**Product:** driverless sweeper for public plazas

**Who needs it and why**
- Site managers of plazas and campuses need paving kept clean in opening hours, without a driver.
- It collects sand, leaves and small litter without raising dust.

**Goals**
- Clean 1,000 m² an hour and 4,000 m² on a charge, in a path at least 1.0 m wide.
- Work 4 hours on a charge at an average draw of 500 W.
- Carry 25 kg of sweepings. One person clears the sweeping gear and the collected dust without taking panels off.
- Travel between areas at 3 km/h.

**Limits**
- At most 1.4 m wide, 1.5 m long and 0.9 m high in all.
- At most 150 kg empty.
- Turn round within a 2.5 m wide path.
- Climb 8 % ramps and cross 10 mm edges.

**Loads**
- A person pushes 300 N rearward at the top.
- A person leans 300 N down on anything that stands outside the body.

**Environment and safety**
- Outdoors, with grit, dust and splashes, among pedestrians.
- Detects people and drop-offs ahead, and stops when touched at nose or tail.
- Emergency stop to ISO 13850.
- A forward camera recognises people; a radio link reports to staff.

**Must fit**
- Site chargers: 29.2 V, up to 20 A, for a 25.6 V battery.

**Volume**
- 60 a year.

**Maker**
- A small-series machinery firm with its own welding, cutting, machining and assembly. Its suppliers offer moulding, casting, forging, forming, printing, rubber work, finishing, electronics and catalogue drives.

## Design

**What 1,000 m² an hour asks**

A 1.0 m path at 0.3 m/s gives 1 × 0.3 × 3,600 = 1,080 m²/h, so sweeping is slow work. The ramp sets the drive torque. At the 150 kg limit plus 25 kg of sweepings, an 8 % ramp takes 175 × 9.81 × 0.08 = 137 N. Rolling adds about 50 N, and I allow 50 N for brush drag. That is some 240 N at the ground.

**Three brushes instead of one**

A single 1.0 m roller needs no arms. Scaled from 4.6 N m for 450 mm, it takes 10.2 N m at 375 rpm, or 400 W of the 500 W. Suction alone is no better: a slot 1.0 m × 10 mm at 25 m/s moves 0.25 m³/s, and against 2 kPa that is 500 W before fan losses.

So two tilted disc brushes, 444 mm across and 810 mm apart, bring litter in to a 450 mm roller. The fan only has to hold down dust. The discs tilt 3° so that the front edge sweeps. If the bristles flex 5 mm, each touches over a 365 mm chord, and the path is 810 + 365 = 1,175 mm.

**Turning inside 2.5 m**

With a 0.67 m wheelbase and 40° of steering lock, a car-like layout swings its outer brush through a circle of about 3.3 m. Two separately driven wheels and a castor turn about the axle's middle. The farthest bristle is then √(405² + 760²) + 222 = 1,083 mm away, a 2.17 m circle.

Each 250 mm wheel has a 200 W gearmotor rated at 19 N m, with a spring brake. The ramp needs 240 × 0.125 / 2 = 15 N m. At 86 rpm the robot can reach 4 km/h.

The castor is 125 mm. At a 10 mm edge its load, about 630 N at the 150 kg limit, needs 630 × 0.65 = 410 N of push; tyres with 0.6 grip give about 500 N. An 80 mm castor would need 555 N and stall.

**Throwing litter into a bin**

A bin ahead of the roller would take the place of the battery and castor, so the bin sits behind. The roller throws litter over its top, along a 43° roof. Litter thrown at that slope leaves the roller 173 mm up, and must rise 119 mm to the bin's sill at 292. At 200 rpm the tips do 2.1 m/s, and the upward part lifts litter only about 100 mm. At 375 rpm they do 3.9 m/s, good for about 370 mm. A 1:1 toothed belt drives the roller from a motor that rides on the same swing arm, so belt length doesn't change with lift.

**Brushes that float**

A self-locking actuator fixed rigidly to a brush can't yield to a stone or follow wear. Here each actuator pulls through a slot that allows its full 30 mm stroke. It can only lift; in work it runs right out and the brush rests by its own weight.

- **Disc brush:** an arm of about 6 kg, balanced 0.19 m ahead of its pivot, presses 6 × 9.81 × 0.19 / 0.466 = 24 N on the front bristles. Friction of 0.5 at 222 mm takes 2.7 N m; the motor is rated at 4.3.
- **Arm lift:** 1,500 N at a 108 mm lever gives 660 N at the head, 245 mm ahead of the pivot. A person's 300 N on the middle of a raised head, where the lever is 114 mm, puts about 650 N on the actuator.
- **Arm pivot:** with that pull, the 16 mm pin loads its worse bush to about 1.4 kN, or 5.5 MPa over 16 × 16 mm.
- **Roller lift:** 1,500 × 86 / 179 gives about 720 N at the roller.

The space over the arm's floor is 68 mm high, too low for an upright motor. A right-angle gearmotor lies along the arm.

**A frame cut from plate**

Two 4 mm steel side plates carry the drives, roller pivots and arm pivots. One laser cut sets all these positions, where a pure tube frame would need a located bracket for each. Tabs and slots place the floor, top plate and bin rails for welding, and 30 × 30 × 2 tubes tie the plates together. Pivot bosses are reamed after welding, and shims take up the weldment's width.

The deck stands on two 20 × 1.5 tube hoops. A 300 N push gives each of four legs 75 N at 305 mm. Over a section modulus of 375 mm³ that is 61 MPa, against a yield of 235.

**Skin at sixty sets a year**

Injection tools for panels this large don't suit 60 sets, and hand-laid glass fibre is slow and needs finishing. I form the skin from ABS, leaving 3 mm walls, then rout and paint it. Formed panels vary, so the hood laps the flanks with a 2 mm gap filled by foam tape. Printed PA12 feet are bonded inside in the trimming jig, and screws with wide washers sit in holes with 2 to 2.5 mm of play each way.

The bin is rotationally moulded polyethylene, which holds about 1 %. It is 446 mm wide between plates 460 mm apart, and a 20 mm foam seal closes the 14 mm gap at its mouth. Its rails fall 3° to the rear, so it sinks away from its top seal as it slides out.

Shafts are turned stainless steel, because they run wet. Motors, actuators, wheels, brushes, filter, battery and sensors are catalogue parts.

**Power, stopping and wiring**

The 100 Ah lithium iron phosphate pack holds 2,560 Wh. With roller and fan at full rating and 80 % efficiency, the robot draws (181 + 188) / 0.8 = 460 W for these two and about 135 W for the rest, and runs 4.3 hours; at 500 W it runs 5.1.

The stop button opens the contactor's coil circuit and, by a second contact, the drivers' enable line. The wheel brakes close without power. The front drop sensors look 35° forward and meet the ground 257 mm ahead of the castor's contact. From 3 km/h, braking at 2 m/s² with a 0.05 s delay takes about 215 mm. Down an 8 % ramp the same force takes about 330 mm, so the robot must go slower there.

Leads to the arms cross near the pivots with slack, and the roller motor's lead comes down to it from the electronics. Clips and grommets hold cables off the plate edges.

**Building and clearing it**

After welding and coating come the castor, drop sensors, roller, drives and arms, then fan, filter, battery and electronics. The deck goes on before the bumper, flanks, tail and hood, so panels come off without disturbing its wiring. Disc brushes go on last.

With the bin out, a 392 × 172 mm opening gives access to the roller, whose brush is four half shells 225 mm long. The filter drops into the same bay after four thumb screws.

**Check against the brief**

- **Area and path:** 1,175 mm at 0.3 m/s gives about 1,270 m²/h. To be tested, since it rests on 5 mm of bristle flex. At that flex the discs' inner edges overlap the roller by only about 2 mm a side; with less flex they must move closer together.
- **4 hours, 4,000 m²:** running time met with a new battery, at 5.1 hours for 500 W by calculation; area to be tested with the path.
- **500 W average:** to be tested; full rated load exceeds it. If the average does too, the fan must run slower.
- **25 kg:** to be tested with sand. Only about 17 litres lie below the sill, which at 1.5 kg a litre is just 25 kg, and leaves fill the bin much sooner. If sand spills back, the sill must rise. Full, it weighs about 28 kg and needs two people.
- **Clearing by one person:** met for brushes, roller and filter, but missed for a bin full of sand; changing roller shells needs a hex key. Before release it needs a lifting trolley that takes the full bin off its rails and tips it out. The model doesn't have one: how it grips the bin, whose foot comes out about 155 mm above ground, and how high it must lift for the site's container have still to be worked out.
- **Size:** met, at about 1,254 wide, 1,310 long with the brushes raised, and 814 high over the aerial.
- **Mass:** 120 kg estimated; to be weighed.
- **Turning and 3 km/h:** met, at 2.17 m, or about 2.23 m with the brushes raised, and 3 km/h. The traction driver must be set to at most 64 rpm at the wheels, because from the 4 km/h that the motors can reach the robot would run on for about 360 mm, past the 257 mm that the drop sensors give it.
- **Ramp and edges:** torque met, on the ramp within the motors' rating and at edges, at 560 × 0.049 = 27 N m a wheel with the bin full, within their 45 N m peak; wet grip to be tested. With 50 N of brush drag, the castor's edge asks a grip of 460 / 840 = 0.55; if wet paving gives less, a larger castor is needed.
- **300 N at the top:** the hoops hold; the 3 mm plate at their feet is to be tested, and gusseted if it yields. With the bin full, the push on the deck tips with 300 × 0.748 = 224 N m against about 300, if the empty robot balances 0.27 m ahead of the axle. To be confirmed by weighing.
- **300 N on a brush head:** on its middle, 132 N m against about 161, on the same condition. Missed on the disc's outer rim, at 300 × 0.563 = 169 N m: ballast near the axle must be worked out. Skids 20 mm above ground catch a tip. Leaning on the heads' touch edges, which will stand further out, is still to be checked.
- **People, drop-offs and touch:** scanner, ultrasonic and drop sensors look ahead, and switching edges lie under nose and tail; to be tested. Stopping at a touch is missed at the front corners, where the model's brush heads have no touch edge. Each needs one ahead of its disc before release, to stop robot and brush. Its carrier, its clearance as the arm lifts and its lead have still to be worked out, and so has its give, because even from 0.3 m/s the robot runs on for about 38 mm. Within 2 m of people the computer must hold the robot to that sweeping speed, because from 3 km/h it runs on for about 215 mm. The tubes under nose and tail are only 14 mm across and give less than even the 38 mm, so deeper ones must replace them before release, and how hard the rims behind them press on a foot or leg is to be tested.
- **ISO 13850:** colours met, with a red head on a yellow collar. The head is 34 mm across and hides the 29 mm collar from above, so a yellow ring 60 mm across lies round it on the deck. The alarm button beside it has a blue head, since an orange one could be taken for the stop. The stop's circuit is to be tested, and whether it reaches performance level c has to be calculated.
- **Camera, radio and charger:** camera, radio and a 30 V, 20 A charging socket are fitted; recognition through the smoked visor is to be tested. Whether the site chargers' plug fits must be asked of the buyer.
- **Splashes and grit:** to be tested.
- **Dust:** to be tested. The fan draws only at the roller, and the discs run open; if they raise dust, they need skirts or a water spray.

One more point is open: raised at rest, the bristles bend about 20 mm against the bumper's corners and may take a set, so the corners must be cut back.

design.py (build123d, millimetres) builds the pieces and their assembly, and ends with product, the parts list, where each made piece names the folder of its shop programs. Its other words: bodies: what moves as one, the first standing still; joins: how the copies of a body hold; joints: a tree, each at 0 in the pose drawn; loops: pins that close a linkage; couples: gears, screws, belts and cables; rolls: how it runs on the floor; cables: drawn only; order: each copy with the way it comes from, and how far; show: about six seconds of the product at work; along: threaded on before the wire is fixed; bends: pressed aside as the other moves; carries: the load of its use; yearly: how many are made in a year; spec: the ratings, loads, sizes and flows of such a product; drives: what moves each axis; tools: tool points with their payload. Part 1 of 4:

FILE: design.py
"""Driverless plaza sweeper: two disc brushes on lifting arms, a belt-driven roller, a rear bin with filter and fan, two drive wheels and a castor."""

import functools
import math
from bisect import bisect

from build123d import *


UP = (Align.CENTER, Align.CENTER, Align.MIN)
DOWN = (Align.CENTER, Align.CENTER, Align.MAX)
SIDES = (1, -1)  # the robot's left (+x) and right

# ---------------------------------------------------------------- skin
# height, nose y, tail y, half width, y of the widest place, fullness in front and behind (2 is an ellipse)
SKIN = [
    (0, -120, 1090, 292, 500, 2.3, 4.5),
    (160, -72, 1090, 294, 465, 2.6, 4.5),
    (215, -38, 1090, 294, 452, 2.8, 4.5),
    (270, 6, 1088, 292, 448, 3.0, 4.5),
    (400, 114, 1076, 272, 485, 3.1, 4.2),
    (560, 285, 1030, 248, 580, 3.1, 3.4),
    (670, 418, 952, 229, 640, 2.7, 2.9),
    (790, 590, 822, 166, 700, 2.1, 2.4),
]
SHOULDER = [(-150, 180), (100, 375), (350, 535), (600, 612), (800, 575), (1150, 435)]  # y and height of the line under which the flanks swell
SHOULDER_OUT, SHOULDER_BLEND = 60, 130
SKIN_LEVELS, SKIN_STEP = 30, 6
WALL, BOND, LAP = 3, 0.1, 2  # formed panels, their adhesive, and the gap where one laps over another
TAPE_T, TAPE_W = 3, 12  # the foam that fills that gap
ON_HOOD = LAP + WALL + BOND
SKIRT_Z, DECK_Z, DECK_T, DECK_LIP = 45, 745, 3, 8
NOSE_SEAM, TAIL_SEAM, SEAM, FLANK_EDGE = 195, 800, 3, 150
HOOD_SLOPE, HOOD_Z = 35, 265
HOOD = Plane(Pos(0, 0, HOOD_Z) * Rot(HOOD_SLOPE, 0, 0))
EDGING_BELOW, EDGING_ABOVE, EDGING_T, EDGING_END, EDGING_LIP = 4, 3, 4.5, 824, 1.2
VISOR_SLOPE, VISOR_Y, VISOR_Z, VISOR_T = 27, 465, 648, 2
VISOR = Plane(Pos(0, VISOR_Y, VISOR_Z) * Rot(VISOR_SLOPE, 0, 0))
VISOR_EDGE = [(0, 607), (16, 606), (28, 606), (38, 608), (46, 615), (52, 628), (56, 644)]  # turn from the nose and height
STROKE = [(19, 567, 13), (29, 567, 14), (38, 568, 14), (47, 576, 14), (53, 597, 13), (58, 625, 11), (64, 657, 9), (71, 690, 6)]  # turn, height, width
STROKE_T = 3
CAMERA_WINDOW = (0, 580, 130, 110)  # under the visor, in the hood's plane
RECESS_W, RECESS_Z, RECESS_TOP, RECESS_R, RECESS_TOP_R, RECESS_BACK = 204, 156, 248, 36, 8, 70
PORT = [(209, SKIRT_Z), (279, 206), (256, 240), (247, 312)]  # the bumper's edge beside each arm, from the front
FLANK_CORNER = (65, 85)  # cut away over the bristles
FLANK_RELIEF, RELIEF_R = 8, 10  # the port runs on into the flank, where the arm's cover swings past
SONAR_X, SONAR_Z, SONAR_PITCH, SONAR_D, SONAR_RECESS, SONAR_SUNK = 93, 136, 21, 16, (52, 34), 8
REAR_SONAR_X, REAR_SONAR_Z, EYE_HOLE = 100, 88, SONAR_D + 0.25
EDGE_D, EDGE_LIP, NOSE_EDGE_TURN, TAIL_EDGE_TURN = 14, 4, 28, 58  # the safety edges under the rims of bumper and tail
BIN_W, BIN_Z, BIN_H, BIN_GAP, BIN_SINK = 446, 176, 250, 7, 5
VENTS, VENT_L, VENT_W, VENT_Z, VENT_PITCH = 5, 220, 11, 545, 22
LATCH_Z, LATCH_D, LATCH_NOTCH = 150, 22, 70
LED_D, LED_L = 10, 14  # behind the inner end of each light guide


def between(rows, at):
    """A row on the smooth curves through the rows of a table."""
    k = min(max(bisect([r[0] for r in rows], at), 1), len(rows) - 1)
    before, a, b, after = rows[max(k - 2, 0)], rows[k - 1], rows[k], rows[min(k + 1, len(rows) - 1)]
    step = b[0] - a[0]
    t = (at - a[0]) / step
    return [
        (1 + 2 * t) * (1 - t) ** 2 * a[i] + t * t * (3 - 2 * t) * b[i]
        + step * t * (1 - t) * ((1 - t) * (b[i] - before[i]) / (b[0] - before[0]) - t * (after[i] - a[i]) / (after[0] - a[0]))
        for i in range(1, len(a))
    ]


def skin_point(turn, z):
    """The skin at height z, so many degrees round from the nose."""
    nose, tail, half, widest, front, rear = between(SKIN, z)
    c, s = math.cos(math.radians(turn)), math.sin(math.radians(turn))
    full, reach = (front, widest - nose) if c > 0 else (rear, tail - widest)
    r = (abs(c) ** full + abs(s) ** full) ** (-1 / full)
    y = widest - reach * r * c
    under = min(max((between(SHOULDER, y)[0] - z) / SHOULDER_BLEND, 0), 1)
    return Vector((half + SHOULDER_OUT * under * under * (3 - 2 * under)) * r * s, y, z)


def skin_normal(turn, z):
    return (skin_point(turn + 1, z) - skin_point(turn - 1, z)).cross(skin_point(turn, z + 5) - skin_point(turn, z - 5)).normalized()


def skin_at(turn, z, out):
    """The same on the surface that stands off the skin by out."""
    n = skin_normal(turn, z)
    return skin_point(turn, z) + Vector(n.X, n.Y, 0) * (out / (1 - n.Z * n.Z))


def skin_outline(z, out):
    turns = range(90, 450, SKIN_STEP)
    return Wire([Edge.make_spline([skin_at(t, z, out) for t in turns], periodic=True, parameters=[*range(len(turns) + 1)])])


@functools.cache
def skin(out):
    """The whole body as one solid, grown by out."""
    return Solid.make_loft([skin_outline(SKIN[-1][0] * k / SKIN_LEVELS, out) for k in range(SKIN_LEVELS + 1)])


def block(x0, x1, y0, y1, z0, z1):
    return Solid.make_box(x1 - x0, y1 - y0, z1 - z0, Plane((x0, y0, z0)))


def layer(room, inner, outer, plane=Plane.XY):
    """What lies within room between two surfaces that follow the skin, in the coordinates of plane."""
    return (room & plane.location.inverse() * skin(outer)) - plane.location.inverse() * skin(inner)


def seen_from(plane, spots, out):
    """Places on the skin (turn, height), left to right and flat in plane."""
    spots = [(-turn, z) for turn, z in spots[::-1] if turn] + spots
    return [tuple(plane.to_local_coords(skin_at(turn, z, out)))[:2] for turn, z in spots]


def recess_sketch(grow=0):
    with BuildSketch() as recess:
        with Locations((0, (RECESS_Z + RECESS_TOP) / 2)):
            Rectangle(RECESS_W + 2 * grow, RECESS_TOP - RECESS_Z + 2 * grow)
        fillet(recess.vertices().group_by(Axis.Y)[0], RECESS_R + grow)
        fillet(recess.vertices().group_by(Axis.Y)[-1], RECESS_TOP_R + grow)
    return recess.sketch


def bumper_cuts():
    """Routed from the front: the recesses of scanner and sensors, and both arm ports."""
    with BuildSketch() as cuts:
        (x0, z0), (x1, z1), *rest = PORT
        Polygon((2 * x0 - x1, 2 * z0 - z1), (450, 2 * z0 - z1), (450, rest[-1][1]), *rest[::-1], (x1, z1), align=None)
        fillet(cuts.vertices().filter_by(lambda v: v.X < 400 and v.Y > 0), 8)
        with Locations((SONAR_X, SONAR_Z)):
            SlotOverall(*SONAR_RECESS)
        mirror(about=Plane.YZ)
        add(recess_sketch())
    return cuts.sketch


def make_bumper():
    with BuildPart() as bumper:
        add(layer(block(-400, 400, -150, NOSE_SEAM, SKIRT_Z, 600), -WALL, 0))
        extrude(Plane.XZ * bumper_cuts(), amount=300, both=True, mode=Mode.SUBTRACT)
    return bumper.part


def flank_cuts():
    with BuildSketch() as cuts:
        along, up = FLANK_CORNER
        Polygon((NOSE_SEAM - along, SKIRT_Z - up), (NOSE_SEAM + 2 * along, SKIRT_Z - up), (NOSE_SEAM - along, SKIRT_Z + 2 * up), align=None)
        with Locations((NOSE_SEAM + SEAM + FLANK_RELIEF, PORT[-1][1])):
            RectangleRounded(along, PORT[-1][1] - SKIRT_Z, RELIEF_R, align=Align.MAX)
    return cuts.sketch


def make_left_flank():
    with BuildPart() as flank:
        add(layer(block(FLANK_EDGE, 400, NOSE_SEAM + SEAM, TAIL_SEAM - SEAM, SKIRT_Z, DECK_Z - LAP), -WALL, 0))
        extrude(Plane.YZ * flank_cuts(), amount=400, dir=(1, 0, 0), mode=Mode.SUBTRACT)
    return flank.part


def mirrored(left, about=Plane.YZ):
    with BuildPart() as right:
        add(mirror(left, about, mode=Mode.PRIVATE))
    return right.part


def make_right_flank():
    return mirrored(make_left_flank())


def tail_cuts():
    """Routed from behind: the bin's opening, the fingers' notch at its latch, the sensors' holes and the exhaust slots"""
    with BuildSketch() as cuts:
        with Locations((0, BIN_Z + (BIN_H - BIN_SINK) / 2)):
            RectangleRounded(BIN_W + 2 * BIN_GAP, BIN_H + BIN_SINK + 2 * BIN_GAP, 12)
        with Locations([(side * REAR_SONAR_X + k * SONAR_PITCH / 2, REAR_SONAR_Z) for side in SIDES for k in SIDES]):
            Circle(EYE_HOLE / 2)
        with Locations([(0, VENT_Z + k * VENT_PITCH) for k in range(VENTS)]):
            SlotOverall(VENT_L, VENT_W)
        with Locations((0, LATCH_Z)):
            RectangleRounded(LATCH_NOTCH, LATCH_NOTCH, 12)
    return cuts.sketch


def make_tail():
    with BuildPart() as tail:
        add(layer(block(-400, 400, TAIL_SEAM, 1150, SKIRT_Z, DECK_Z - LAP), -WALL, 0))
        extrude(Plane.XZ * tail_cuts(), amount=1200, dir=(0, 1, 0), mode=Mode.SUBTRACT)
    return tail.part


def top_cut(plane, out):
    """All that would stand above the deck's underside, seen along the normal of plane."""
    edge = seen_from(plane, [(turn, DECK_Z - LAP) for turn in range(0, 101, 10)], out)
    (x, y) = edge[-1]
    with BuildSketch() as cut:
        with BuildLine():
            Spline(*edge)
            Polyline((x, y), (x + 40, y + 60), (x + 40, y + 300), (-x - 40, y + 300), (-x - 40, y + 60), (-x, y))
        make_face()
    return cut.sketch


def led_spot(side):
    turn, z, _ = STROKE[0]
    return HOOD.to_local_coords(skin_point(side * (turn + 2), z))


def hood_cuts():
    with BuildSketch() as cuts:
        add(top_cut(HOOD, LAP + WALL))
        with Locations(CAMERA_WINDOW[:2]):
            RectangleRounded(*CAMERA_WINDOW[2:], 15)
        with Locations([tuple(led_spot(side))[:2] for side in SIDES]):
            Circle(LED_D / 2 + 0.03)
    return cuts.sketch


def make_hood():
    with BuildPart() as hood:
        add(layer(block(-350, 350, -100, 950, EDGING_ABOVE + BOND, 200), LAP, LAP + WALL, HOOD))
        extrude(hood_cuts(), amount=250, dir=(0, 0, 1), mode=Mode.SUBTRACT)
    return hood.part


def make_hood_seal():
    """Foam tape inside the hood's rim, which takes up the scatter of the formed panels"""
    with BuildPart() as seal:
        add(layer(block(-350, 350, -100, EDGING_END - 30, 2 * EDGING_ABOVE, 2 * EDGING_ABOVE + TAPE_W), LAP - TAPE_T, LAP, HOOD))
    return seal.part


def safety_edge(middle, reach):
    """A rubber switching tube under a panel's rim, with a lip that is bonded inside the panel"""
    r = EDGE_D / 2
    with BuildPart() as edge:
        for turn in range(middle - reach, middle + reach + 1, 2):
            along = skin_point(turn + 0.5, SKIRT_Z) - skin_point(turn - 0.5, SKIRT_Z)
            plane = Plane(skin_point(turn, SKIRT_Z) - Z * (r + BOND), along.cross(Z), -along)
            lip = [tuple(plane.to_local_coords(skin_at(turn, SKIRT_Z + up, -WALL - inward)))[:2] for up, inward in ((-BOND, BOND), (EDGE_D, BOND), (EDGE_D, EDGE_LIP))]
            with BuildSketch(plane):
                with BuildLine():
                    Polyline((0, r), *lip, (-r, 0))
                    ThreePointArc((-r, 0), polar(r, -45), (0, r))
                make_face()
        loft()
    return edge.part


def make_nose_edge():
    return safety_edge(0, NOSE_EDGE_TURN)


def make_tail_edge():
    return safety_edge(180, TAIL_EDGE_TURN)


def edging_trims():
    """The outlines to which the strip is routed outside and inside, so that neither edge runs out sharp."""
    cut = lambda out, z: Pos(0, 0, -z) * (HOOD.location.inverse() * skin(out) & Face.make_rect(3000, 3000, Plane.XY.offset(z))).face()
    return cut(LAP + EDGING_T, EDGING_LIP - EDGING_BELOW), cut(LAP, EDGING_ABOVE - EDGING_LIP)


def make_edging():
    outside, inside = edging_trims()
    with BuildPart() as edging:
        add(layer(block(-350, 350, -100, EDGING_END, -EDGING_BELOW, EDGING_ABOVE), LAP, LAP + EDGING_T, HOOD))
        extrude(outside, amount=10, both=True, mode=Mode.INTERSECT)
        extrude(inside, amount=10, both=True, mode=Mode.SUBTRACT)
    return edging.part


def visor_cuts():
    out = ON_HOOD + VISOR_T
    edge = seen_from(VISOR, VISOR_EDGE, out)
    (x, y) = edge[-1]
    with BuildSketch() as cuts:
        with BuildLine():
            Spline(*edge)
            Polyline((x, y), (x + 8, y + 40), (x + 60, y + 40), (x + 60, -600), (-x - 60, -600), (-x - 60, y + 40), (-x - 8, y + 40), (-x, y))
        make_face()
        add(top_cut(VISOR, out))
    return cuts.sketch


def make_visor():
    with BuildPart() as visor:
        add(layer(block(-300, 300, -200, 320, 0, 150), ON_HOOD, ON_HOOD + VISOR_T, VISOR))
        extrude(visor_cuts(), amount=200, dir=(0, 0, 1), mode=Mode.SUBTRACT)
    return visor.part


def make_left_light_guide():
    rows = [(k, *row) for k, row in enumerate(STROKE)]
    spot = lambda k: skin_point(*between(rows, k)[:2]) + skin_normal(*between(rows, k)[:2]) * ON_HOOD
    with BuildPart() as guide:
        for k in [j / 2 for j in range(2 * len(rows) - 1)]:
            turn, z, width = between(rows, k)
            along = spot(k + 0.1) - spot(k - 0.1)
            with BuildSketch(Plane(spot(k), skin_normal(turn, z).cross(along), along)):
                with BuildLine():
                    Polyline((-width / 2, STROKE_T / 2), (-width / 2, 0), (width / 2, 0), (width / 2, STROKE_T / 2))
                    ThreePointArc((width / 2, STROKE_T / 2), (0, STROKE_T), (-width / 2, STROKE_T / 2))
                make_face()
        loft()
        turn, z, width = STROKE[0]
        with BuildSketch(Plane(spot(0), spot(0.1) - spot(0), skin_normal(turn, z))):  # rounds its inner end
            Rectangle(width, 2 * width)
            with Locations((width / 2 + 0.5, 0)):
                Circle(width / 2 + 0.2, mode=Mode.SUBTRACT)
        extrude(amount=2 * STROKE_T, both=True, mode=Mode.SUBTRACT)
    return guide.part


def make_right_light_guide():
    return mirrored(make_left_light_guide())


# ---------------------------------------------------------------- shared features
CLEAR = {3: 3.4, 4: 4.5, 5: 5.5, 6: 6.6, 8: 9, 10: 11}
PITCH = {3: 0.5, 4: 0.7, 5: 0.8, 6: 1, 8: 1.25, 10: 1.5, 12: 1, 22: 1.5}
INSERT_L, CLINCH_HOLE, CLIP_GROOVE = {5: 7, 6: 9}, {4: 5.4, 5: 6.4, 6: 8.7}, 1.1
BUSH_PRESS, SEAL_PRESS, BEARING_PRESS = 0.06, 0.2, 0.01  # on the diameter
OVERSIZE, CAPTIVE_WASHER = {5: 9, 6: 11}, {5: (15, 1), 6: (18, 1.6)}  # the panels' screws have 2 to 2.5 of play each way
STANDOFF, THUMB_L = {3: (5.5, 6, 7), 6: (10, 9, 13)}, 12  # across flats, stud, depth of thread
X, Y, Z = Vector(1, 0, 0), Vector(0, 1, 0), Vector(0, 0, 1)


def at(spot, z_dir=Z, x_dir=None):
    """A place whose z axis points along z_dir."""
    z_dir = Vector(z_dir)
    return Plane(spot, x_dir or (Y if abs(z_dir.X) > 0.9 else X), z_dir).location


def polar(radius, angle, centre=(0, 0)):
    return (centre[0] + radius * math.cos(math.radians(angle)), centre[1] + radius * math.sin(math.radians(angle)))


def grid(dx, dy, centre=(0, 0)):
    return [(centre[0] + i * dx / 2, centre[1] + j * dy / 2) for i in SIDES for j in SIDES]


def both(half):
    """A symmetric outline from its +x half."""
    return [*half, *[(-x, y) for x, y in half[::-1]]]


def holes(spots, d):
    """Round holes in a sketch."""
    with BuildSketch(mode=Mode.PRIVATE) as sketch:
        with Locations(list(spots)):
            Circle(d / 2)
    return sketch.sketch


def lever(*eyes):
    """The outline round circles (x, y, radius)."""
    with BuildSketch(mode=Mode.PRIVATE) as sketch:
        for a, b in zip(eyes, eyes[1:]):
            way = math.degrees(math.atan2(b[1] - a[1], b[0] - a[0]))
            spread = math.degrees(math.acos((a[2] - b[2]) / math.dist(a[:2], b[:2])))
            Polygon(polar(a[2], way - spread, a), polar(b[2], way - spread, b), polar(b[2], way + spread, b), polar(a[2], way + spread, a), align=None)
        for x, y, r in eyes:
            with Locations((x, y)):
                Circle(r)
    return sketch.sketch


def bent_section(points, t, radius):
    """The section of a bent sheet whose middle runs through the points."""
    points = [Vector(p) for p in points]
    ways = [(b - a).normalized() for a, b in zip(points, points[1:])]
    faces = [[], []]
    for k, point in enumerate(points):
        a, b = ways[max(k - 1, 0)], ways[min(k, len(ways) - 1)]
        for face, side in zip(faces, SIDES):
            corner = point + Z.cross(a + b) * (side * t / 2 / (1 + a.dot(b)))
            face.append((corner, 0 if a is b else radius + t * (side * a.cross(b).Z < 0)))
    corners = faces[1] + faces[0][::-1]
    with BuildSketch(mode=Mode.PRIVATE) as section:
        Polygon(*[tuple(c)[:2] for c, _ in corners], align=None)
        for corner, r in corners:
            if r:
                fillet(section.vertices().sort_by_distance(corner)[0], r)
    return section.sketch


def half_section(profile):
    """The section of a round piece, from its corners (radius, z)."""
    return Face(Wire.make_polygon([(r, 0, z) for r, z in profile]))


def round_piece(profile):
    with BuildPart() as piece:
        revolve(half_section(profile), Axis.Z)
    return piece.part


def ring(bore, outside, length, z=0):
    return round_piece([(bore / 2, z), (outside / 2, z), (outside / 2, z + length), (bore / 2, z + length)])


def key_seat(d, z, key):
    return at((d / 2 - key[2], 0, z), X, Z)


def keyway(d, z, key):
    """The pocket for a key (width, length, depth) at +x of a shaft."""
    with BuildSketch(key_seat(d, z, key), mode=Mode.PRIVATE) as pocket:
        SlotOverall(key[1], key[0])
    return Solid.extrude(pocket.sketch.face(), X * key[0])


def tapped(d, spots, z0, z1, male=False, pitch=None):
    return [{"male": male, "d": d, "pitch": pitch or PITCH[d], "from": [x, y, z0], "to": [x, y, z1]} for x, y in spots]


# ---------------------------------------------------------------- standard parts
@functools.cache
def make_screw(d, length, button=False):
    """ISO 4762, or ISO 7380 with a button head."""
    head, high, key = ({4: (7.6, 2.2, 2.5), 5: (9.5, 2.75, 3), 6: (10.5, 3.3, 4)} if button else {3: (5.5, 3, 2.5), 4: (7, 4, 3), 5: (8.5, 5, 4), 6: (10, 6, 5), 8: (13, 8, 6), 10: (16, 10, 8)})[d]
    crown = [(head / 2, 0.15 * high), (0.42 * head, 0.55 * high), (0.25 * head, high)] if button else [(head / 2, 0.9 * high), (0.45 * head, high)]
    with BuildPart() as screw:
        revolve(half_section([(0, -length), (0.4 * d, -length), (d / 2, 0.1 * d - length), (d / 2, 0), (head / 2, 0), *crown, (0, high)]), Axis.Z)
        with BuildSketch(Plane.XY.offset(high)):
            RegularPolygon(key / 2, 6, major_radius=False)
        extrude(amount=-0.55 * high, mode=Mode.SUBTRACT)
    return screw.part


def make_hex_screw(length):
    """ISO 4017 M6."""
    with BuildPart() as screw:
        with BuildSketch():
            RegularPolygon(5, 6, major_radius=False)
        extrude(amount=4)
        revolve(half_section([(0, -length), (2.4, -length), (3, 0.6 - length), (3, 0), (0, 0)]), Axis.Z)
    return screw.part


def make_set_screw(d, length):
    """ISO 4026."""
    with BuildPart() as screw:
        revolve(half_section([(0, -length), (d / 2 - 0.6, -length), (d / 2, 0.6 - length), (d / 2, 0), (0, 0)]), Axis.Z)
        with BuildSketch():
            RegularPolygon(d / 4, 6, major_radius=False)
        extrude(amount=-2.5, mode=Mode.SUBTRACT)
    return screw.part


def make_washer_screw(d, length):
    """A button head screw with a captive large washer, for an oversize hole."""
    outside, t = CAPTIVE_WASHER[d]
    with BuildPart() as screw:
        add(Pos(0, 0, t) * make_screw(d, length, True))
        Cylinder(outside / 2, t, align=UP)
    return screw.part


def make_thumb_screw():
    """DIN 653 M5."""
    return round_piece([(0, -THUMB_L), (2, -THUMB_L), (2.5, 0.5 - THUMB_L), (2.5, 0), (9.6, 0), (10, 0.4), (10, 3.6), (9.6, 4), (0, 4)])


def make_standoff(d, length):
    """Hexagonal, male-female."""
    flats, stud, depth = STANDOFF[d]
    with BuildPart() as standoff:
        with BuildSketch():
            RegularPolygon(flats / 2, 6, major_radius=False)
        extrude(amount=length)
        Cylinder(d / 2, stud, align=DOWN)
        with Locations((0, 0, length)):
            Cylinder(d / 2, depth, align=DOWN, mode=Mode.SUBTRACT)
    return standoff.part


def make_lock_nut():
    """ISO 7040 M6."""
    with BuildPart() as nut:
        with BuildSketch():
            RegularPolygon(5, 6, major_radius=False)
        extrude(amount=5.2)
        Cylinder(4.6, 7, align=UP)
        Hole(3)
    return nut.part


def make_wing_nut():
    """DIN 315 M6."""
    with BuildPart() as nut:
        Cone(6.5, 5, 8, align=UP)
        with BuildSketch(Plane.XZ):
            Polygon(*both([(5, 1), (16, 9), (16, 14), (11, 16), (4, 7)]), align=None)
        extrude(amount=1.2, both=True)
        Cylinder(3, 20, align=UP, mode=Mode.SUBTRACT)
    return nut.part


def make_clinch_nut(d):
    shank, (body, high) = CLINCH_HOLE[d], {4: (7.9, 2), 5: (8.7, 2), 6: (11, 4)}[d]
    return round_piece([(d / 2, -0.9), (shank / 2, -0.9), (shank / 2, 0), (body / 2, 0), (body / 2, high), (d / 2, high)])


def make_insert(d):
    return ring(d, d + 1, INSERT_L[d], -INSERT_L[d])


def make_key(key):
    """DIN 6885 A."""
    with BuildPart() as piece:
        with BuildSketch():
            SlotOverall(key[1], key[0])
        extrude(amount=key[0])
    return piece.part


def make_circlip(groove):
    """DIN 471, 1 thick."""
    with BuildPart() as clip:
        with BuildSketch():
            with Locations((0, 0.4)):
                Circle(groove / 2 + 1.8)
            with Locations((0, -groove / 2 - 0.6)):
                RectangleRounded(10, 5.6, 1.5)
            Circle(groove / 2, mode=Mode.SUBTRACT)
            Rectangle(3.3, groove, align=(Align.CENTER, Align.MAX), mode=Mode.SUBTRACT)
            add(holes([(side * 3.3, -groove / 2 - 1.5) for side in SIDES], 1.7), mode=Mode.SUBTRACT)
        extrude(amount=1)
    return clip.part


def make_bush(bore, outside, length, flange, t):
    r = (outside + BUSH_PRESS) / 2
    return round_piece([(bore / 2, t - length), (r - 0.4, t - length), (r, t - length + 0.8), (r, 0), (flange / 2, 0), (flange / 2, t), (bore / 2, t)])


def make_grommet(hole, bore, t):
    lip = hole / 2 + 1.5
    return round_piece([(bore / 2, -t - 2), (hole / 2 - 0.5, -t - 2), (lip, -t - 0.5), (lip, -t), (hole / 2, -t), (hole / 2, 0), (lip, 0), (lip, 2), (bore / 2, 2)])


def make_shoulder_screw(length):
    """ISO 7379, 8 with an M6 thread."""
    with BuildPart() as screw:
        revolve(half_section([(0, -11), (3, -11), (3, 0), (4, 0), (4, length), (6.5, length), (6.5, length + 5.5), (0, length + 5.5)]), Axis.Z)
        with BuildSketch(Plane.XY.offset(length + 5.5)):
            RegularPolygon(2, 6, major_radius=False)
        extrude(amount=-3.3, mode=Mode.SUBTRACT)
    return screw.part


SPRING_PIN_D = 6  # nominal diameter: that of the drilled hole
SPRING_PIN_L = 40  # length
SPRING_PIN_WALL = 1.2  # wall thickness
SPRING_PIN_CHAMFER = 1.3  # length of the tapered ends
SPRING_PIN_SLOT = 0.72  # slot width, fitted


def make_spring_pin_pin():
    with BuildPart() as pin:
        with Locations((0, 0, -SPRING_PIN_L / 2)):
            Cylinder(SPRING_PIN_D / 2, SPRING_PIN_L)
            chamfer(pin.edges().filter_by(GeomType.CIRCLE), SPRING_PIN_CHAMFER, 0.5 * SPRING_PIN_WALL)
            Cylinder(SPRING_PIN_D / 2 - SPRING_PIN_WALL, SPRING_PIN_L, mode=Mode.SUBTRACT)
        with Locations((0, -SPRING_PIN_D / 2, -SPRING_PIN_L / 2)):
            Box(SPRING_PIN_SLOT, SPRING_PIN_D, SPRING_PIN_L, mode=Mode.SUBTRACT)
    return pin.part


CLIP_D, CLIP_W, CLIP_T, CLIP_SCREW, CLIP_END = 8, 10, 1.2, 12, 17


def make_cable_clip():
    """A P-clip, screwed shut; the cable runs along y."""
    with BuildPart() as clip:
        with BuildSketch(Plane.XZ):
            Rectangle(CLIP_END, 2 * CLIP_T, align=Align.MIN)
            with Locations((0, CLIP_D / 2 + CLIP_T)):
                Circle(CLIP_D / 2 + CLIP_T - 0.05)
                Circle(CLIP_D / 2, mode=Mode.SUBTRACT)
        extrude(amount=CLIP_W / 2, both=True)
        fillet(clip.edges().filter_by(Axis.Z).group_by(Axis.X)[-1], 4)
        with Locations((CLIP_SCREW, 0)):
            Cylinder(2.2, CLIP_W, mode=Mode.SUBTRACT)
    return clip.part


def make_oval_grommet():
    length, width = CABLE_SLOT
    with BuildPart() as grommet:
        for grow, low, high in ((6, -PLATE_T - 1.5, -PLATE_T), (0, -PLATE_T, 0), (6, 0, 1.5)):
            with BuildSketch(Plane.XY.offset(low)):
                SlotOverall(length + grow, width + grow)
                SlotOverall(length - 4, width - 4, mode=Mode.SUBTRACT)
            extrude(amount=high - low)
    return grommet.part


# ---------------------------------------------------------------- sizes of the running gear
PLATE_IN, PLATE_T = 230, 4
PLATE_OUT = PLATE_IN + PLATE_T
TUBE, TUBE_WALL, TUBE_VENT, HOOP_VENT = 30, 2, 5, 4
FLOOR_Z, FLOOR_T, FLOOR_NOSE, FLOOR_NOTCH, FLOOR_HALF = 165, 4, 10, (112, 80), 190
RAIL_X, REAR_TUBE_Y, STUB_Y, AXLE_TUBE = 130, 1000, 310, (865, 85)
TENON, TENON_PLAY, FLOOR_TENONS, TOP_TENONS, RAIL_TENONS = 24, 0.2, (275, 400), (560, 900), (55, 300)  # tabs and slots locate the plates for welding
TOP_Z, TOP_T, TOP_FRONT, TOP_REAR = 440, 3, 385, 990
PLATE_FRONT, PLATE_REAR, PLATE_LOW = 250, 1020, 35
SKID, SKID_Z = (270, 320), 20  # the side plates land here if the robot is pushed over a front corner
SHEET_T, SHEET_R = 2, 2
TUNNEL_Y, TUNNEL_LOW, TUNNEL_KNEE, ROOF_SLOPE, BULKHEAD_Y, BULKHEAD_LOW = 428, 70, 186, 43, 655, 55
MOUTH_W, MOUTH_Z, MOUTH_H, WINDOW_R = 392, 342, 100, 12  # the bin holds 17 litres under its sill
HATCH_Z, HATCH_H = 308, 172  # the bulkhead's opening: with the bin out, the roller is cleared and changed through it
OUTRIGGER_L, OUTRIGGER_W, OUTRIGGER_HOLE, OUTRIGGER_Z, OUTRIGGER_YS, OUTRIGGER_X = 88, 40, 74, 138, (308, 638), 150
HOOP_YS, HOOP_D, HOOP_WALL, HOOP_X, HOOP_KNEE, HOOP_LEAN, HOOP_R = (635, 770), 20, 1.5, 218, 588, 25, 45
TAB_X, TAB_W, TAB_L, TAB_T, TAB_HOLE = 100, 30, 54, 6, 27
CASTOR_Y, CASTOR_H, CASTOR_D, CASTOR_TRAIL, CASTOR_HOLES, PAD_T, PAD_L = 130, 155, 125, 38, (80, 60), 10, 96
AXLE = (800, 125)
WHEEL_D, WHEEL_W, TRACK, WHEEL_HUB = 250, 60, 560, (18, 68)  # the hub's ends, from the gearbox's face
DRIVE_FLANGE, DRIVE_HOLES, DRIVE_PILOT, DRIVE_D, DRIVE_L = 90, 70, 50, 80, 220
WHEEL_KEY, KEY = (6, 32, 3.5), (5, 16, 3)  # DIN 6885: width, length, depth in the shaft
SWING, ROLLER = (362, 118), (540, 100)
SWING_X, SWING_T, SWING_LIFT, SWING_DROP, SWING_D, SWING_HUB, SWING_EYE = 244, 10, 10.5, 10, 20, 42, (449, 128)
SWING_OUT = SWING_X + SWING_T
SWING_BOSS_D, SWING_BOSS_L, SWING_BUSH, SHIM_T = 35, 20, (20.08, 23, 16.5, 30, 1.5), 2  # shims, 0 to 4 a side, take up the weldment's width
SWING_BOSS_X = SWING_X - SHIM_T - SWING_BUSH[4] - 0.3
ROLLER_D, SEGMENT_L, CORE_D, ROLLER_ROWS, ROW_TUFTS, ROW_TWIST, CORE_SEAT = 200, 225, 70, 8, 8, 28, 26
SEGMENT_SCREWS = (SEGMENT_L / 4, 3 * SEGMENT_L / 4)
UNIT_BOLTS, UNIT_FLANGE, UNIT_L = 90, 12, 33.3  # UCFL204
BELT_C, BELT_PITCH, BELT_W, PULLEY_TEETH, PULLEY_BORE, PULLEY_X, PULLEY_L, PULLEY_HUB = 250, 5, 15, 40, 15, 290, 28, 8  # HTD 5M
BELT_LEAN = 16
ROLLER_MOTOR = polar(BELT_C, 90 + BELT_LEAN, ROLLER)
MOTOR_D, MOTOR_L, MOTOR_PILOT, MOTOR_PCD, MOTOR_STAND, MOTOR_SPACER, MOTOR_PLATE_R = 80, 205, 50, 66, 57, 30, 68
MOTOR_X = SWING_OUT + MOTOR_SPACER
MOTOR_STANDS = [polar(MOTOR_STAND, a + BELT_LEAN, ROLLER_MOTOR) for a in (30, 150, 270)]
MOTOR_HOLES = [polar(MOTOR_PCD / 2, a) for a in range(45, 360, 90)]
GUARD_SPACER, GUARD_W, GUARD_LEG, GUARD_PAST, GUARD_LEG_PAST, GUARD_HOLES = 70, 92, 28, 38, 15, (75, 150)
GUARD_STANDS = [polar(along, 90 + BELT_LEAN, ROLLER) for along in GUARD_HOLES]
FLAP_T, FLAP_W, FLAP_LOW, REAR_FLAP_Z, FLAP_XS, STRIP_W = 3, 456, 2, 66, (-190, 0, 190), 16
FRONT_FLAP_T, FRONT_FLAP_LOW, FRONT_FLAP_Z, FINGERS, SLIT = 1.5, 12, 85, 19, 2
SIDE_FLAP_LOW, SIDE_FLAP_Z, SIDE_FLAP_L, SIDE_FLAP_Y, SIDE_FLAP_PITCH = 2, 48, 228, 542, 95
SIDE_FLAP_HOLES = [(SIDE_FLAP_Y + k * SIDE_FLAP_PITCH, SIDE_FLAP_Z) for k in (-1, 0, 1)]
# The three actuators only lift. Each pulls by a pin in a slot, and is drawn where new bristles just touch; in work it is run right out,
# and the brush rests on the ground by its weight and follows ramps, stones and its own wear over the slot's length.
CLOSED, LIFT_STROKE, ARM_RAISE, SWING_RAISE, EYE_W, EYE_D, FLOAT_SLOT = 130, 30, 21, 15, 15, 8.2, 8.4
ARM_PULL, SWING_PULL = -27, 87  # the actuators' slopes
HANGER_D, HANGER_L, HANGER_SPIGOT, LIFT_PIN, ROD_PIN, SWING_PIN, PIN_SLEEVE_L, PIN_WASHER_T = 22, 22, 12, 16, 90, 30, 6, 2
ARM_HANGER_L = 16  # the arm's outer wall, with its end play, swings past the actuator's motor
SWING_HANGER = polar(CLOSED + SWING_RAISE, SWING_PULL, SWING_EYE)
BIN_SWITCH = (765, 368)  # it looks into the bin's handhold, so the bin never lies on its lens
CABLE_SLOT_AT, CABLE_SLOT, CABLE_SLOT_TURN = (691, 124), (60, 30), -45
DRIVE_CLIPS, ARM_CLIP = [(676, 415), (676, 230)], (352, 320)  # y and z of the cables in their clips
BATTERY, BATTERY_Y, STRAP_W, STRAP_FOOT, STRAP_HOLE = (345, 190, 245), 285, 40, 196, 186.5
BATTERY_Z = FLOOR_Z + FLOOR_T
BUMPER_HOLES = [(side * 163, y) for side in SIDES for y in (28, 58)]
BIN_FRONT, BIN_REAR, BIN_REBATE, BIN_WALL, BIN_R, SEAL_T, SEAL_W = 671, 1078, (1050, 206), 4, 9, 12, 16
SEAL_GAP, TOP_SEAL_T, MOUTH_SEAL_T = 8, 20, 20  # every seal and pad, of soft foam, is squeezed by about a third
BIN_SLOPE, BIN_RAIL_W, BIN_FOOT, WINDOW_BEVEL = 3, 40, 990, 6  # the rails fall to the rear, so that the bin sinks away from its top seal; its foot is level
HANDHOLD, HANDHOLD_AT, HANDHOLD_DRAFT = (240, 100, 22), (860, 335), 5  # in both sides, above the load's middle
FILTER, FILTER_FLANGE, FILTER_Y, AIR_WINDOW, PLEAT, FILTER_ROD_X, FILTER_SPACER = (266, 216, 50), (320, 240, 5), 818, (256, 206), 3.4, 150, 105
FILTER_SCREWS = grid(302, 160)
PLENUM, FAN_INLET, FAN_MOUTH, FAN_EARS = (330, 260), 100, 140, [(-70, 105), (-105, -85), (105, -95)]
FILTER_Z = TOP_Z + TOP_T
PLENUM_Z = FILTER_Z + FILTER_SPACER + SHEET_T
SHAKER_X, SHAKER_HOLES, SHAKER_AXIS, SHAKER_WEIGHT, PLENUM_GROMMET = 85, 44, 20, (19, 16), (143, 80)
COMB_Y, COMB_L, COMB_W, COMB_BACK, COMB_DEEP, TOOTH_W, COMB_HUNG, BUFFER_L = -50, 306, 44, 12, 28, 2, 282, 45
FILTER_RODS = [(side * FILTER_ROD_X, 0) for side in SIDES]
TRAY_W, TRAY_FRONT, TRAY_REAR, TRAY_T, MOUNT_H = 420, 372, 624, 6, 15
TRAY_Z = FILTER_Z + MOUNT_H + TRAY_T
MOUNTS = grid(390, 160, (0, 512))
BOARD, BOARD_AT, BOARD_HOLES, BOARD_T, BOARD_STAND = (160, 104), (-98, 550), (150, 94), 1.6, 10
CASE, CASE_WALL, CASE_SCREWS, CASE_EAR, GLAND_T = (170, 114, 42), 3, (140, 129), 10, 2  # the board's cover
# centre and case (width, depth, height) of each unit on the tray; two lugs stand out along y
UNITS = {"computer": ((-100, 430), (150, 84, 50)), "traction": ((95, 430), (150, 84, 42)), "roller": ((20, 550), (56, 76, 34)), "converter": ((77, 550), (44, 66, 24)), "contactor": ((128, 550), (44, 44, 62)), "fuse": ((168, 550), (22, 60, 22)),
         "fuse box": ((-2, 430), (36, 84, 34))}
CLIFF, CLIFF_HOLES, CLIFF_TILT, NOSE_CLIFF, REAR_CLIFF = (31, 20, 11), 25.4, 35, (2, 130), (962, 135)  # the drop sensors look down and outward, under the safety edges
LUG, LUG_T = 7, 3

# ---------------------------------------------------------------- sizes of the brush arms, from the brush's axis and its bristles' tips
BRUSH_X, ARM_ANGLE, BRUSH_TILT, ARM_LIFT, ARM_DROP = 405, 48, 3, 11.2, 5
PIVOT, ARM_PIVOT, ARM_EYE, ARM_HEEL = (285, 215), (255, 190), (245, 320), (299, 163, 12)  # on the frame, and on the arm
BRUSH_D, DISC_D, DISC_Z, DISC_TOP, DISC_SEAT = 444, 230, 86, 106, 96
TUFTS, TUFT_RINGS, TUFT_T = 72, 2, 2.2
DRUM_D, DRUM_LOW, DRUM_TOP, COVER_W, COVER_TOP, COVER_END, COVER_T = 145, 140, 235, 94, 231, 226, 3
COVER_R, COVER_DRAFT, MID_HEIGHT, LID_W, LID_T = 6, 2.6, 190, 78, 2
COVER_SCREWS = [(u, v) for u in (190, 212) for v in (-22, 0, 22)]
HEAD_SONAR_Z, SONAR_L, SONAR_BODY, HEAD_SONAR_SEAT, SONAR_SEAT = 177, 26, (44, 20, 10), 49, -50
ARM_Z, ARM_T, ARM_W, ARM_TOP, ARM_END, CHEEK_T, BRIDGE = 160, 4, 82, 224, 205, 3, (176, 224)
PIN_D, BOSS_D, BOSS_L, ARM_BUSH = 16, 30, 72, (16.08, 18, 17, 24, 1)  # pressed in, the bush's bore closes to 16.02
CHEEK_OUT, STAY_X, FORK_PLAY = 279, 207, 2.5  # a bent and welded fork holds its width to about 1
CHEEK_IN = CHEEK_OUT - BOSS_L - 2 * ARM_BUSH[4] - FORK_PLAY
BOSS_X = (CHEEK_IN + CHEEK_OUT) / 2
HUB_D, HUB_NECK, HUB_LOW, HUB_FLANGE, HUB_TOP, HUB_PCD = 90, 36, 101, 115, 126, 70
SPINDLE_D, COLLAR_D, BEARING_Z, BEARING_D, BEARING_W, SPINDLE_END_D, SPINDLE_TOP, SPINDLE_KEYS = 15, 20, 138, 35, 11, 14, 200, (114, 184)  # 6202
HOUSING_LOW, HOUSING_D, HOUSING_FLANGE, HOUSING_FLANGE_T, SPIGOT_D, SEAL_D, SEAL_Z = 128, 44, 70, 8, 42, 32, 130
HEAD_HOLES = [polar(28, a) for a in range(45, 360, 90)]
DISC_HOLES = [polar(HUB_PCD / 2, a) for a in (60, 180, 300)]
GEARBOX, GEARBOX_H, BRUSH_MOTOR_D, BRUSH_MOTOR_L = 68, 58, 54, 116


def arm_place(side):
    """The arm's own frame, tilted so that the brush's front edge sweeps."""
    return Pos(side * BRUSH_X, *PIVOT) * Rot(BRUSH_TILT, 0, 0) * Pos(0, -ARM_PIVOT[0], -ARM_PIVOT[1])


def head_place(side):
    """The same with x along the arm, toward its root."""
    return arm_place(side) * Rot(0, 0, 90 + side * (90 - ARM_ANGLE))


ARM_ROD = tuple((arm_place(1) * Pos(0, *ARM_EYE)).position)[1:]
ARM_HANGER = polar(CLOSED + ARM_RAISE, ARM_PULL, ARM_ROD)

# ---------------------------------------------------------------- sizes on the deck and in the nose
STOP_AT, ALARM_AT, BEACON_AT, AERIAL_AT, KEY_AT = (-126, 680), (-68, 684), (-16, 716), (10, 662), (74, 700)
CHARGE_AT = (45, 812)
BEACON_D, BEACON_H, AERIAL_H = 66, 44, 66
STOP_RING = (30, 60, 0.5)  # yellow, round the stop's collar, which its head hides from above
FRAME_SCREWS = [(side * TAB_X, y + way * TAB_HOLE) for side in SIDES for y, way in zip(HOOP_YS, (-1, 1))]
FLANK_SCREW, TAIL_SCREW, HOOD_SCREWS = (160, 728), (0, 836), [(25, 550), (-25, 550)]
DECK_SCREWS = [*FRAME_SCREWS, FLANK_SCREW, (-FLANK_SCREW[0], FLANK_SCREW[1]), TAIL_SCREW, *HOOD_SCREWS]
SCANNER_Y, SCANNER_W, SCANNER_BASE, SCANNER_H, SCANNER_HOLES, LINER_T = -22, 68, 51, 81, 44, 2
BRACKET_W, BRACKET_T, BRACKET_DEEP, BRACKET_FRONT, BRACKET_SCREWS = 210, 3, 38, -30, grid(160, 50, (0, CASTOR_Y))
SCANNER_Z = CASTOR_H - SHIM_T
CAMERA_Y, CAMERA_Z, CAMERA_HOLES, MAGNET = 528, 682, 28, (20, 5)


# ---------------------------------------------------------------- frame
def lifted(spot, angle=SWING_LIFT):
    return polar(math.dist(SWING, spot), math.degrees(math.atan2(spot[1] - SWING[1], spot[0] - SWING[0])) + angle, SWING)


BIN_RAIL_END = REAR_TUBE_Y + TUBE / 2 - 2 * TUBE_WALL
BIN_RAIL_L = BIN_RAIL_END - BULKHEAD_Y - SHEET_T


def on_rail(y):
    """A spot on the bin's rails."""
    return (y, BIN_Z + (BIN_RAIL_END - y) * math.tan(math.radians(BIN_SLOPE)))


def cliff_holes(spot, way):
    """A drop sensor's screws; way is 1 if it looks to the rear."""
    return [polar(side * CLIFF_HOLES / 2, way * CLIFF_TILT, spot) for side in SIDES]


def make_side_plate():
    """Drawn in the robot's y and z."""
    slot, rail_end = (TENON + TENON_PLAY, PLATE_T + TENON_PLAY), polar(PLATE_T / 2, -90 - BIN_SLOPE, on_rail(BIN_RAIL_END))
    with BuildPart() as plate:
        with BuildSketch() as outline:
            Polygon((PLATE_FRONT, FLOOR_Z - 10), *[(y, SKID_Z) for y in SKID], (SKID[1] + 30, PLATE_LOW), (BULKHEAD_Y + 10, PLATE_LOW), (AXLE[0] - 80, 65), (AXLE[0] + 80, 65), (PLATE_REAR, OUTRIGGER_Z - 8),
                    (PLATE_REAR, TOP_Z - 60), (TOP_REAR, TOP_Z), (TOP_FRONT - 8, TOP_Z), (PLATE_FRONT, PIVOT[1] + 25), align=None)
            fillet(outline.vertices(), 10)
            with Locations([(y, TOP_Z) for y in TOP_TENONS]):
                Rectangle(TENON, 2 * TOP_T)
            with Locations([(y, FLOOR_Z + FLOOR_T / 2) for y in FLOOR_TENONS] + [(y, OUTRIGGER_Z + PLATE_T / 2) for y in OUTRIGGER_YS]):
                Rectangle(*slot, mode=Mode.SUBTRACT)
            with Locations([polar(along, 180 - BIN_SLOPE, rail_end) for along in RAIL_TENONS]):
                Rectangle(*slot, rotation=-BIN_SLOPE, mode=Mode.SUBTRACT)
            for spot, width in ((ROLLER, 24), (ROLLER_MOTOR, MOTOR_D + 8)):
                SlotArc(Edge.make_three_point_arc(lifted(spot, -SWING_DROP), spot, lifted(spot)), width, mode=Mode.SUBTRACT)
            with Locations((AXLE[0], AXLE[1] - 50)):
                SlotCenterToCenter(100, DRIVE_PILOT + 0.3, rotation=90, mode=Mode.SUBTRACT)
            with Locations([(AXLE[0] + 30 + k * 148, 280) for k in (-0.5, 0.5)]):
                RectangleRounded(122, 150, 25, mode=Mode.SUBTRACT)
            with Locations(CABLE_SLOT_AT):
                SlotOverall(*CABLE_SLOT, rotation=CABLE_SLOT_TURN, mode=Mode.SUBTRACT)
            add(holes(grid(DRIVE_HOLES, DRIVE_HOLES, AXLE), CLEAR[8]), mode=Mode.SUBTRACT)
            add(holes([PIVOT], BOSS_D + 0.3), mode=Mode.SUBTRACT)
            add(holes([SWING], SWING_BOSS_D + 0.3), mode=Mode.SUBTRACT)
            add(holes([SWING_EYE], 14), mode=Mode.SUBTRACT)  # the swing pin and its key pass here
            add(holes([ARM_HANGER, SWING_HANGER], HANGER_SPIGOT + 0.3), mode=Mode.SUBTRACT)
            add(holes([*SIDE_FLAP_HOLES, *[(y - CLIP_SCREW, z) for y, z in (*DRIVE_CLIPS, ARM_CLIP)]], 4), mode=Mode.SUBTRACT)
            add(holes(cliff_holes(REAR_CLIFF, 1), 3), mode=Mode.SUBTRACT)
            add(holes([BIN_SWITCH], 12), mode=Mode.SUBTRACT)
        extrude(amount=PLATE_T)
    return plate.part


def make_floor():
    with BuildPart() as floor:
        with BuildSketch() as outline:
            Polygon(*both([FLOOR_NOTCH, (FLOOR_NOTCH[0], FLOOR_NOSE), (FLOOR_HALF - 10, FLOOR_NOSE), (FLOOR_HALF, PLATE_FRONT - 40), (PLATE_IN, PLATE_FRONT + 6), (PLATE_IN, TUNNEL_Y)]), align=None)
            fillet(outline.vertices().filter_by(lambda v: v.Y < PLATE_FRONT), 6)
            with Locations([(0, y) for y in FLOOR_TENONS]):
                Rectangle(2 * PLATE_OUT, TENON)
            add(holes(BUMPER_HOLES, OVERSIZE[6]), mode=Mode.SUBTRACT)
            add(holes([(side * STRAP_HOLE, BATTERY_Y) for side in SIDES], CLINCH_HOLE[6]), mode=Mode.SUBTRACT)
            with Locations((0, BATTERY_Y + 30)):
                RectangleRounded(190, 80, 20, mode=Mode.SUBTRACT)
        extrude(amount=FLOOR_T)
    return floor.part


def square_tube(length):
    with BuildPart() as tube:
        with BuildSketch():
            RectangleRounded(TUBE, TUBE, 2 * TUBE_WALL)
            RectangleRounded(TUBE - 2 * TUBE_WALL, TUBE - 2 * TUBE_WALL, TUBE_WALL, mode=Mode.SUBTRACT)
        extrude(amount=length)
        with Locations(at((0, 0, length / 2), -Y)):
            Cylinder(TUBE_VENT / 2, TUBE, align=UP, mode=Mode.SUBTRACT)
    return tube.part


RAIL_L, NOSE_TUBE_L, CROSS_TUBE_L, STUB_L = TUNNEL_Y - FLOOR_NOSE - 6, 2 * RAIL_X - TUBE, 2 * PLATE_IN, PLATE_IN - RAIL_X - TUBE / 2


def make_rail():
    return square_tube(RAIL_L)


def make_nose_tube():
    return square_tube(NOSE_TUBE_L)


def make_cross_tube():
    return square_tube(CROSS_TUBE_L)


def make_rail_stub():
    """Leads the castor's load from a rail into its side plate."""
    return square_tube(STUB_L)


def make_castor_pad():
    with BuildPart() as pad:
        with BuildSketch():
            RectangleRounded(NOSE_TUBE_L, PAD_L, 5)
            add(holes(grid(*CASTOR_HOLES), 8), mode=Mode.SUBTRACT)
            add(holes([(x, y - CASTOR_Y) for x, y in BRACKET_SCREWS], 6), mode=Mode.SUBTRACT)
        extrude(amount=PAD_T)
    return pad.part


STOP_BAR = (240, 20, 4)


def make_battery_stop():
    with BuildPart() as stop:
        with BuildSketch() as outline:
            Rectangle(*STOP_BAR[:2], align=(Align.CENTER, Align.MIN))
            chamfer(outline.vertices().group_by(Axis.Y)[-1], 6)
        extrude(amount=STOP_BAR[2])
    return stop.part


def make_tunnel():
    """The front wall, and the roof along which the litter flies over the roller and up to the bin's mouth."""
    knee = (TUNNEL_Y + SHEET_T / 2, TUNNEL_KNEE)
    end = polar((BULKHEAD_Y - 0.8 - knee[0]) / math.cos(math.radians(ROOF_SLOPE)), ROOF_SLOPE, knee)
    with BuildPart() as tunnel:
        extrude(Plane.YZ * bent_section([(knee[0], TUNNEL_LOW), knee, end], SHEET_T, SHEET_R), amount=PLATE_IN, both=True)
        with Locations([at((x, TUNNEL_Y, FRONT_FLAP_Z), Y) for x in FLAP_XS]):
            Cylinder(CLINCH_HOLE[4] / 2, 3 * SHEET_T, mode=Mode.SUBTRACT)
    return tunnel.part

def make_bulkhead():
    with BuildPart() as bulkhead:
        with BuildSketch():
            with Locations((0, BULKHEAD_LOW)):
                Rectangle(2 * PLATE_IN, TOP_Z - BULKHEAD_LOW, align=(Align.CENTER, Align.MIN))
            with Locations((0, HATCH_Z)):
                RectangleRounded(MOUTH_W, HATCH_H, WINDOW_R, mode=Mode.SUBTRACT)
            add(holes([(x, REAR_FLAP_Z) for x in FLAP_XS], CLINCH_HOLE[4]), mode=Mode.SUBTRACT)
        extrude(amount=SHEET_T)
    return bulkhead.part


def make_top_plate():
    with BuildPart() as plate:
        with BuildSketch():
            with Locations((0, TOP_FRONT)):
                RectangleRounded(2 * PLATE_OUT, TOP_REAR - TOP_FRONT, 5, align=(Align.CENTER, Align.MIN))
            with Locations((0, FILTER_Y)):
                RectangleRounded(FILTER[0] + 4, FILTER[1] + 4, 6, mode=Mode.SUBTRACT)
                add(holes(FILTER_SCREWS, CLINCH_HOLE[5]), mode=Mode.SUBTRACT)
            with Locations((0, 543)):
                RectangleRounded(350, 210, 25, mode=Mode.SUBTRACT)
            with Locations([(side * PLATE_OUT, y) for side in SIDES for y in TOP_TENONS]):
                Rectangle(2 * PLATE_T + TENON_PLAY, TENON + TENON_PLAY, mode=Mode.SUBTRACT)
            add(holes([(side * HOOP_X, y) for side in SIDES for y in HOOP_YS], HOOP_D + 0.3), mode=Mode.SUBTRACT)
            add(holes(MOUNTS, CLINCH_HOLE[6]), mode=Mode.SUBTRACT)
            add(holes([(x, FILTER_Y + y) for x, y in FILTER_RODS], 6.1), mode=Mode.SUBTRACT)
        extrude(amount=TOP_T)
    return plate.part


def make_bin_rail():
    """Turned over for the right side. The bulkhead is set against its front end."""
    with BuildPart() as rail:
        with BuildSketch():
            Rectangle(BIN_RAIL_W, BIN_RAIL_L, align=Align.MAX)
            with Locations([(0, -along) for along in RAIL_TENONS]):
                Rectangle(2 * PLATE_T, TENON)
        extrude(amount=PLATE_T / 2, both=True)
    return rail.part


def make_outrigger():
    with BuildPart() as outrigger:
        with BuildSketch() as outline:
            Rectangle(OUTRIGGER_L, OUTRIGGER_W, align=(Align.MIN, Align.CENTER))
            chamfer(outline.vertices().group_by(Axis.X)[-1], 8)
            Rectangle(2 * PLATE_T, TENON)
            add(holes([(OUTRIGGER_HOLE, 0)], OVERSIZE[6]), mode=Mode.SUBTRACT)
        extrude(amount=PLATE_T)
    return outrigger.part


HOOP_TOP = DECK_Z - TAB_T - HOOP_D / 2
HOOP = both([(HOOP_X, TOP_Z), (HOOP_X, HOOP_KNEE), (HOOP_X - (HOOP_TOP - HOOP_KNEE) * math.tan(math.radians(HOOP_LEAN)), HOOP_TOP)])


def make_hoop():
    with BuildPart() as hoop:
        with BuildLine(Plane.XZ) as path:
            FilletPolyline(*HOOP, radius=HOOP_R)
        with BuildSketch(Plane((HOOP_X, 0, TOP_Z))):
            Circle(HOOP_D / 2)
            Circle(HOOP_D / 2 - HOOP_WALL, mode=Mode.SUBTRACT)
        sweep(path=path.line)
        with Locations(at((0, 0, HOOP_TOP), Y)):
            Cylinder(HOOP_VENT / 2, 2 * HOOP_D, mode=Mode.SUBTRACT)
    return hoop.part


def make_deck_tab():
    with BuildPart() as tab:
        with BuildSketch():
            with Locations((0, -14)):
                RectangleRounded(TAB_W, TAB_L, 5, align=(Align.CENTER, Align.MIN))
            add(holes([(0, TAB_HOLE)], 5), mode=Mode.SUBTRACT)
        extrude(amount=TAB_T)
    return tab.part


def boss_profile(d, bore, length):
    return [(d / 2 - 1, 0), (d / 2, 1), (d / 2, length - 1), (d / 2 - 1, length)], [(bore / 2 + 0.5, length), (bore / 2, length - 0.5), (bore / 2, 0.5), (bore / 2 + 0.5, 0)]


def make_arm_boss():
    outside, inside = boss_profile(BOSS_D, ARM_BUSH[1], BOSS_L)
    return round_piece(outside + inside)


def make_boss_stay():
    """Holds the inner end of an arm's boss. Drawn in the robot's y and z."""
    y, z = PIVOT
    with BuildPart() as stay:
        with BuildSketch():
            Polygon((y - 23, BATTERY_Z), (y + 55, BATTERY_Z), (y + 16, z + 16), (y - 23, z), align=None)
            add(holes([PIVOT], BOSS_D + 17))
            add(holes([PIVOT], BOSS_D + 0.3), mode=Mode.SUBTRACT)
        extrude(amount=PLATE_T)
    return stay.part


def hanger_profile(length):
    return [(HANGER_SPIGOT / 2 - 0.5, -PLATE_T), (HANGER_SPIGOT / 2, 0.5 - PLATE_T), (HANGER_SPIGOT / 2, 0), (HANGER_D / 2, 0), (HANGER_D / 2, length - 1), (HANGER_D / 2 - 1, length)]


def hanger(length):
    """Carries an actuator's pin, so that the pin stands out no further than the eye is wide."""
    return round_piece([(3, -PLATE_T), *hanger_profile(length), (3, length)])


def make_hanger_boss():
    return hanger(HANGER_L)


def make_arm_hanger_boss():
    return hanger(ARM_HANGER_L)


def make_swing_boss():
    outside, inside = boss_profile(SWING_BOSS_D, SWING_BUSH[1], SWING_BOSS_L)
    return round_piece(outside + inside)


# ---------------------------------------------------------------- wheels and castor
def make_drive_motor():
    """Flange, planetary gearbox, motor, spring brake and encoder, along -z."""
    r = DRIVE_D / 2
    with BuildPart() as motor:
        with BuildSketch():
            RectangleRounded(DRIVE_FLANGE, DRIVE_FLANGE, 8)
            add(holes(grid(DRIVE_HOLES, DRIVE_HOLES), 8), mode=Mode.SUBTRACT)
        extrude(amount=-14)
        revolve(half_section([(0, -DRIVE_L), (28, -DRIVE_L), (28, -205), (r - 3, -205), (r - 3, -172), (r, -172), (r, -84), (r - 2, -84), (r - 2, -80), (r, -80), (r, -14), (DRIVE_PILOT / 2, -14),
                              (DRIVE_PILOT / 2, 7), (DRIVE_PILOT / 2 - 1, 8), (0, 8)]), Axis.Z)
        with Locations(at((0, 0, -130), -X)):
            Cylinder(9, r + 10, align=UP)  # M17 socket
        with Locations((0, 0, -40)):
            Cylinder(12.55, 60, align=UP, mode=Mode.SUBTRACT)
    return motor.part


WHEEL_KEY_Z, AXLE_END = sum(WHEEL_HUB) / 2, WHEEL_HUB[1] - 1


def make_drive_shaft():
    with BuildPart() as shaft:
        revolve(half_section([(0, -39.9), (12.5, -39.9), (12.5, WHEEL_HUB[0]), (10, WHEEL_HUB[0]), (10, AXLE_END - 1), (9, AXLE_END), (4, AXLE_END), (4, AXLE_END - 24), (0, AXLE_END - 24)]), Axis.Z)
        add(keyway(20, WHEEL_KEY_Z, WHEEL_KEY), mode=Mode.SUBTRACT)
    return shaft.part


def make_wheel_centre():
    mid, rim, (low, high) = TRACK / 2 - PLATE_IN, WHEEL_D / 2 - 30, WHEEL_HUB
    with BuildPart() as centre:
        revolve(half_section([(10.02, low), (22, low), (22, mid - 2), (rim - 3, mid - 2), (rim - 3, mid - 26), (rim, mid - 26), (rim, mid + 26), (rim - 3, mid + 26), (rim - 3, mid + 2), (22, mid + 2), (22, high), (10.02, high)]), Axis.Z)
        with BuildSketch():
            with PolarLocations(58, 6):
                Circle(16)
            Rectangle(12.8, WHEEL_KEY[0], align=(Align.MIN, Align.CENTER))
        extrude(amount=high, mode=Mode.SUBTRACT)
    return centre.part


def make_tyre():
    with BuildPart() as tyre:
        with Locations((0, 0, TRACK / 2 - PLATE_IN)):
            Cylinder(WHEEL_D / 2, WHEEL_W)
            fillet(tyre.edges().filter_by(GeomType.CIRCLE), 10)
            Cylinder(WHEEL_D / 2 - 30, WHEEL_W, mode=Mode.SUBTRACT)
        for groove in (-12, 9):
            add(ring(WHEEL_D - 8, WHEEL_D + 2, 3, TRACK / 2 - PLATE_IN + groove), mode=Mode.SUBTRACT)
    return tyre.part


CASTOR_AXLE = (-CASTOR_TRAIL, 0, CASTOR_D / 2 - CASTOR_H)


def make_castor_plate():
    with BuildPart() as plate:
        with BuildSketch():
            RectangleRounded(100, 85, 7.5)
            add(holes(grid(*CASTOR_HOLES), CLEAR[8]), mode=Mode.SUBTRACT)
        extrude(amount=-3)
        revolve(half_section([(0, -3), (23, -3), (29, -8), (6, -8), (6, -17.2), (9, -17.2), (6, -20), (0, -20)]), Axis.Z)  # race and king pin
    return plate.part


def make_castor_fork():
    x, _, z = CASTOR_AXLE
    with BuildPart() as fork:
        extrude(Plane.YZ * bent_section([(-23.5, -CASTOR_H), (-23.5, -15.5), (23.5, -15.5), (23.5, -CASTOR_H)], 3, 4.5), amount=CASTOR_D, both=True)
        with BuildSketch(Plane.XZ):
            Polygon((32, -14), (-32, -14), (x - 13, z), (x - 8, z - 13), (x + 11, z - 9), (32, -25), align=None)
        extrude(amount=CASTOR_D, both=True, mode=Mode.INTERSECT)
        revolve(half_section([(0, -14), (32, -14), (29, -8.2), (0, -8.2)]), Axis.Z)
        Cylinder(6.1, 50, mode=Mode.SUBTRACT)
        with Locations(at(CASTOR_AXLE, Y)):
            Cylinder(5, 66)
        for side in SIDES:
            with BuildSketch(Plane((x, side * 25, z), X, side * Y)):
                RegularPolygon(8, 6, major_radius=False)
            extrude(amount=6.5)
    return fork.part
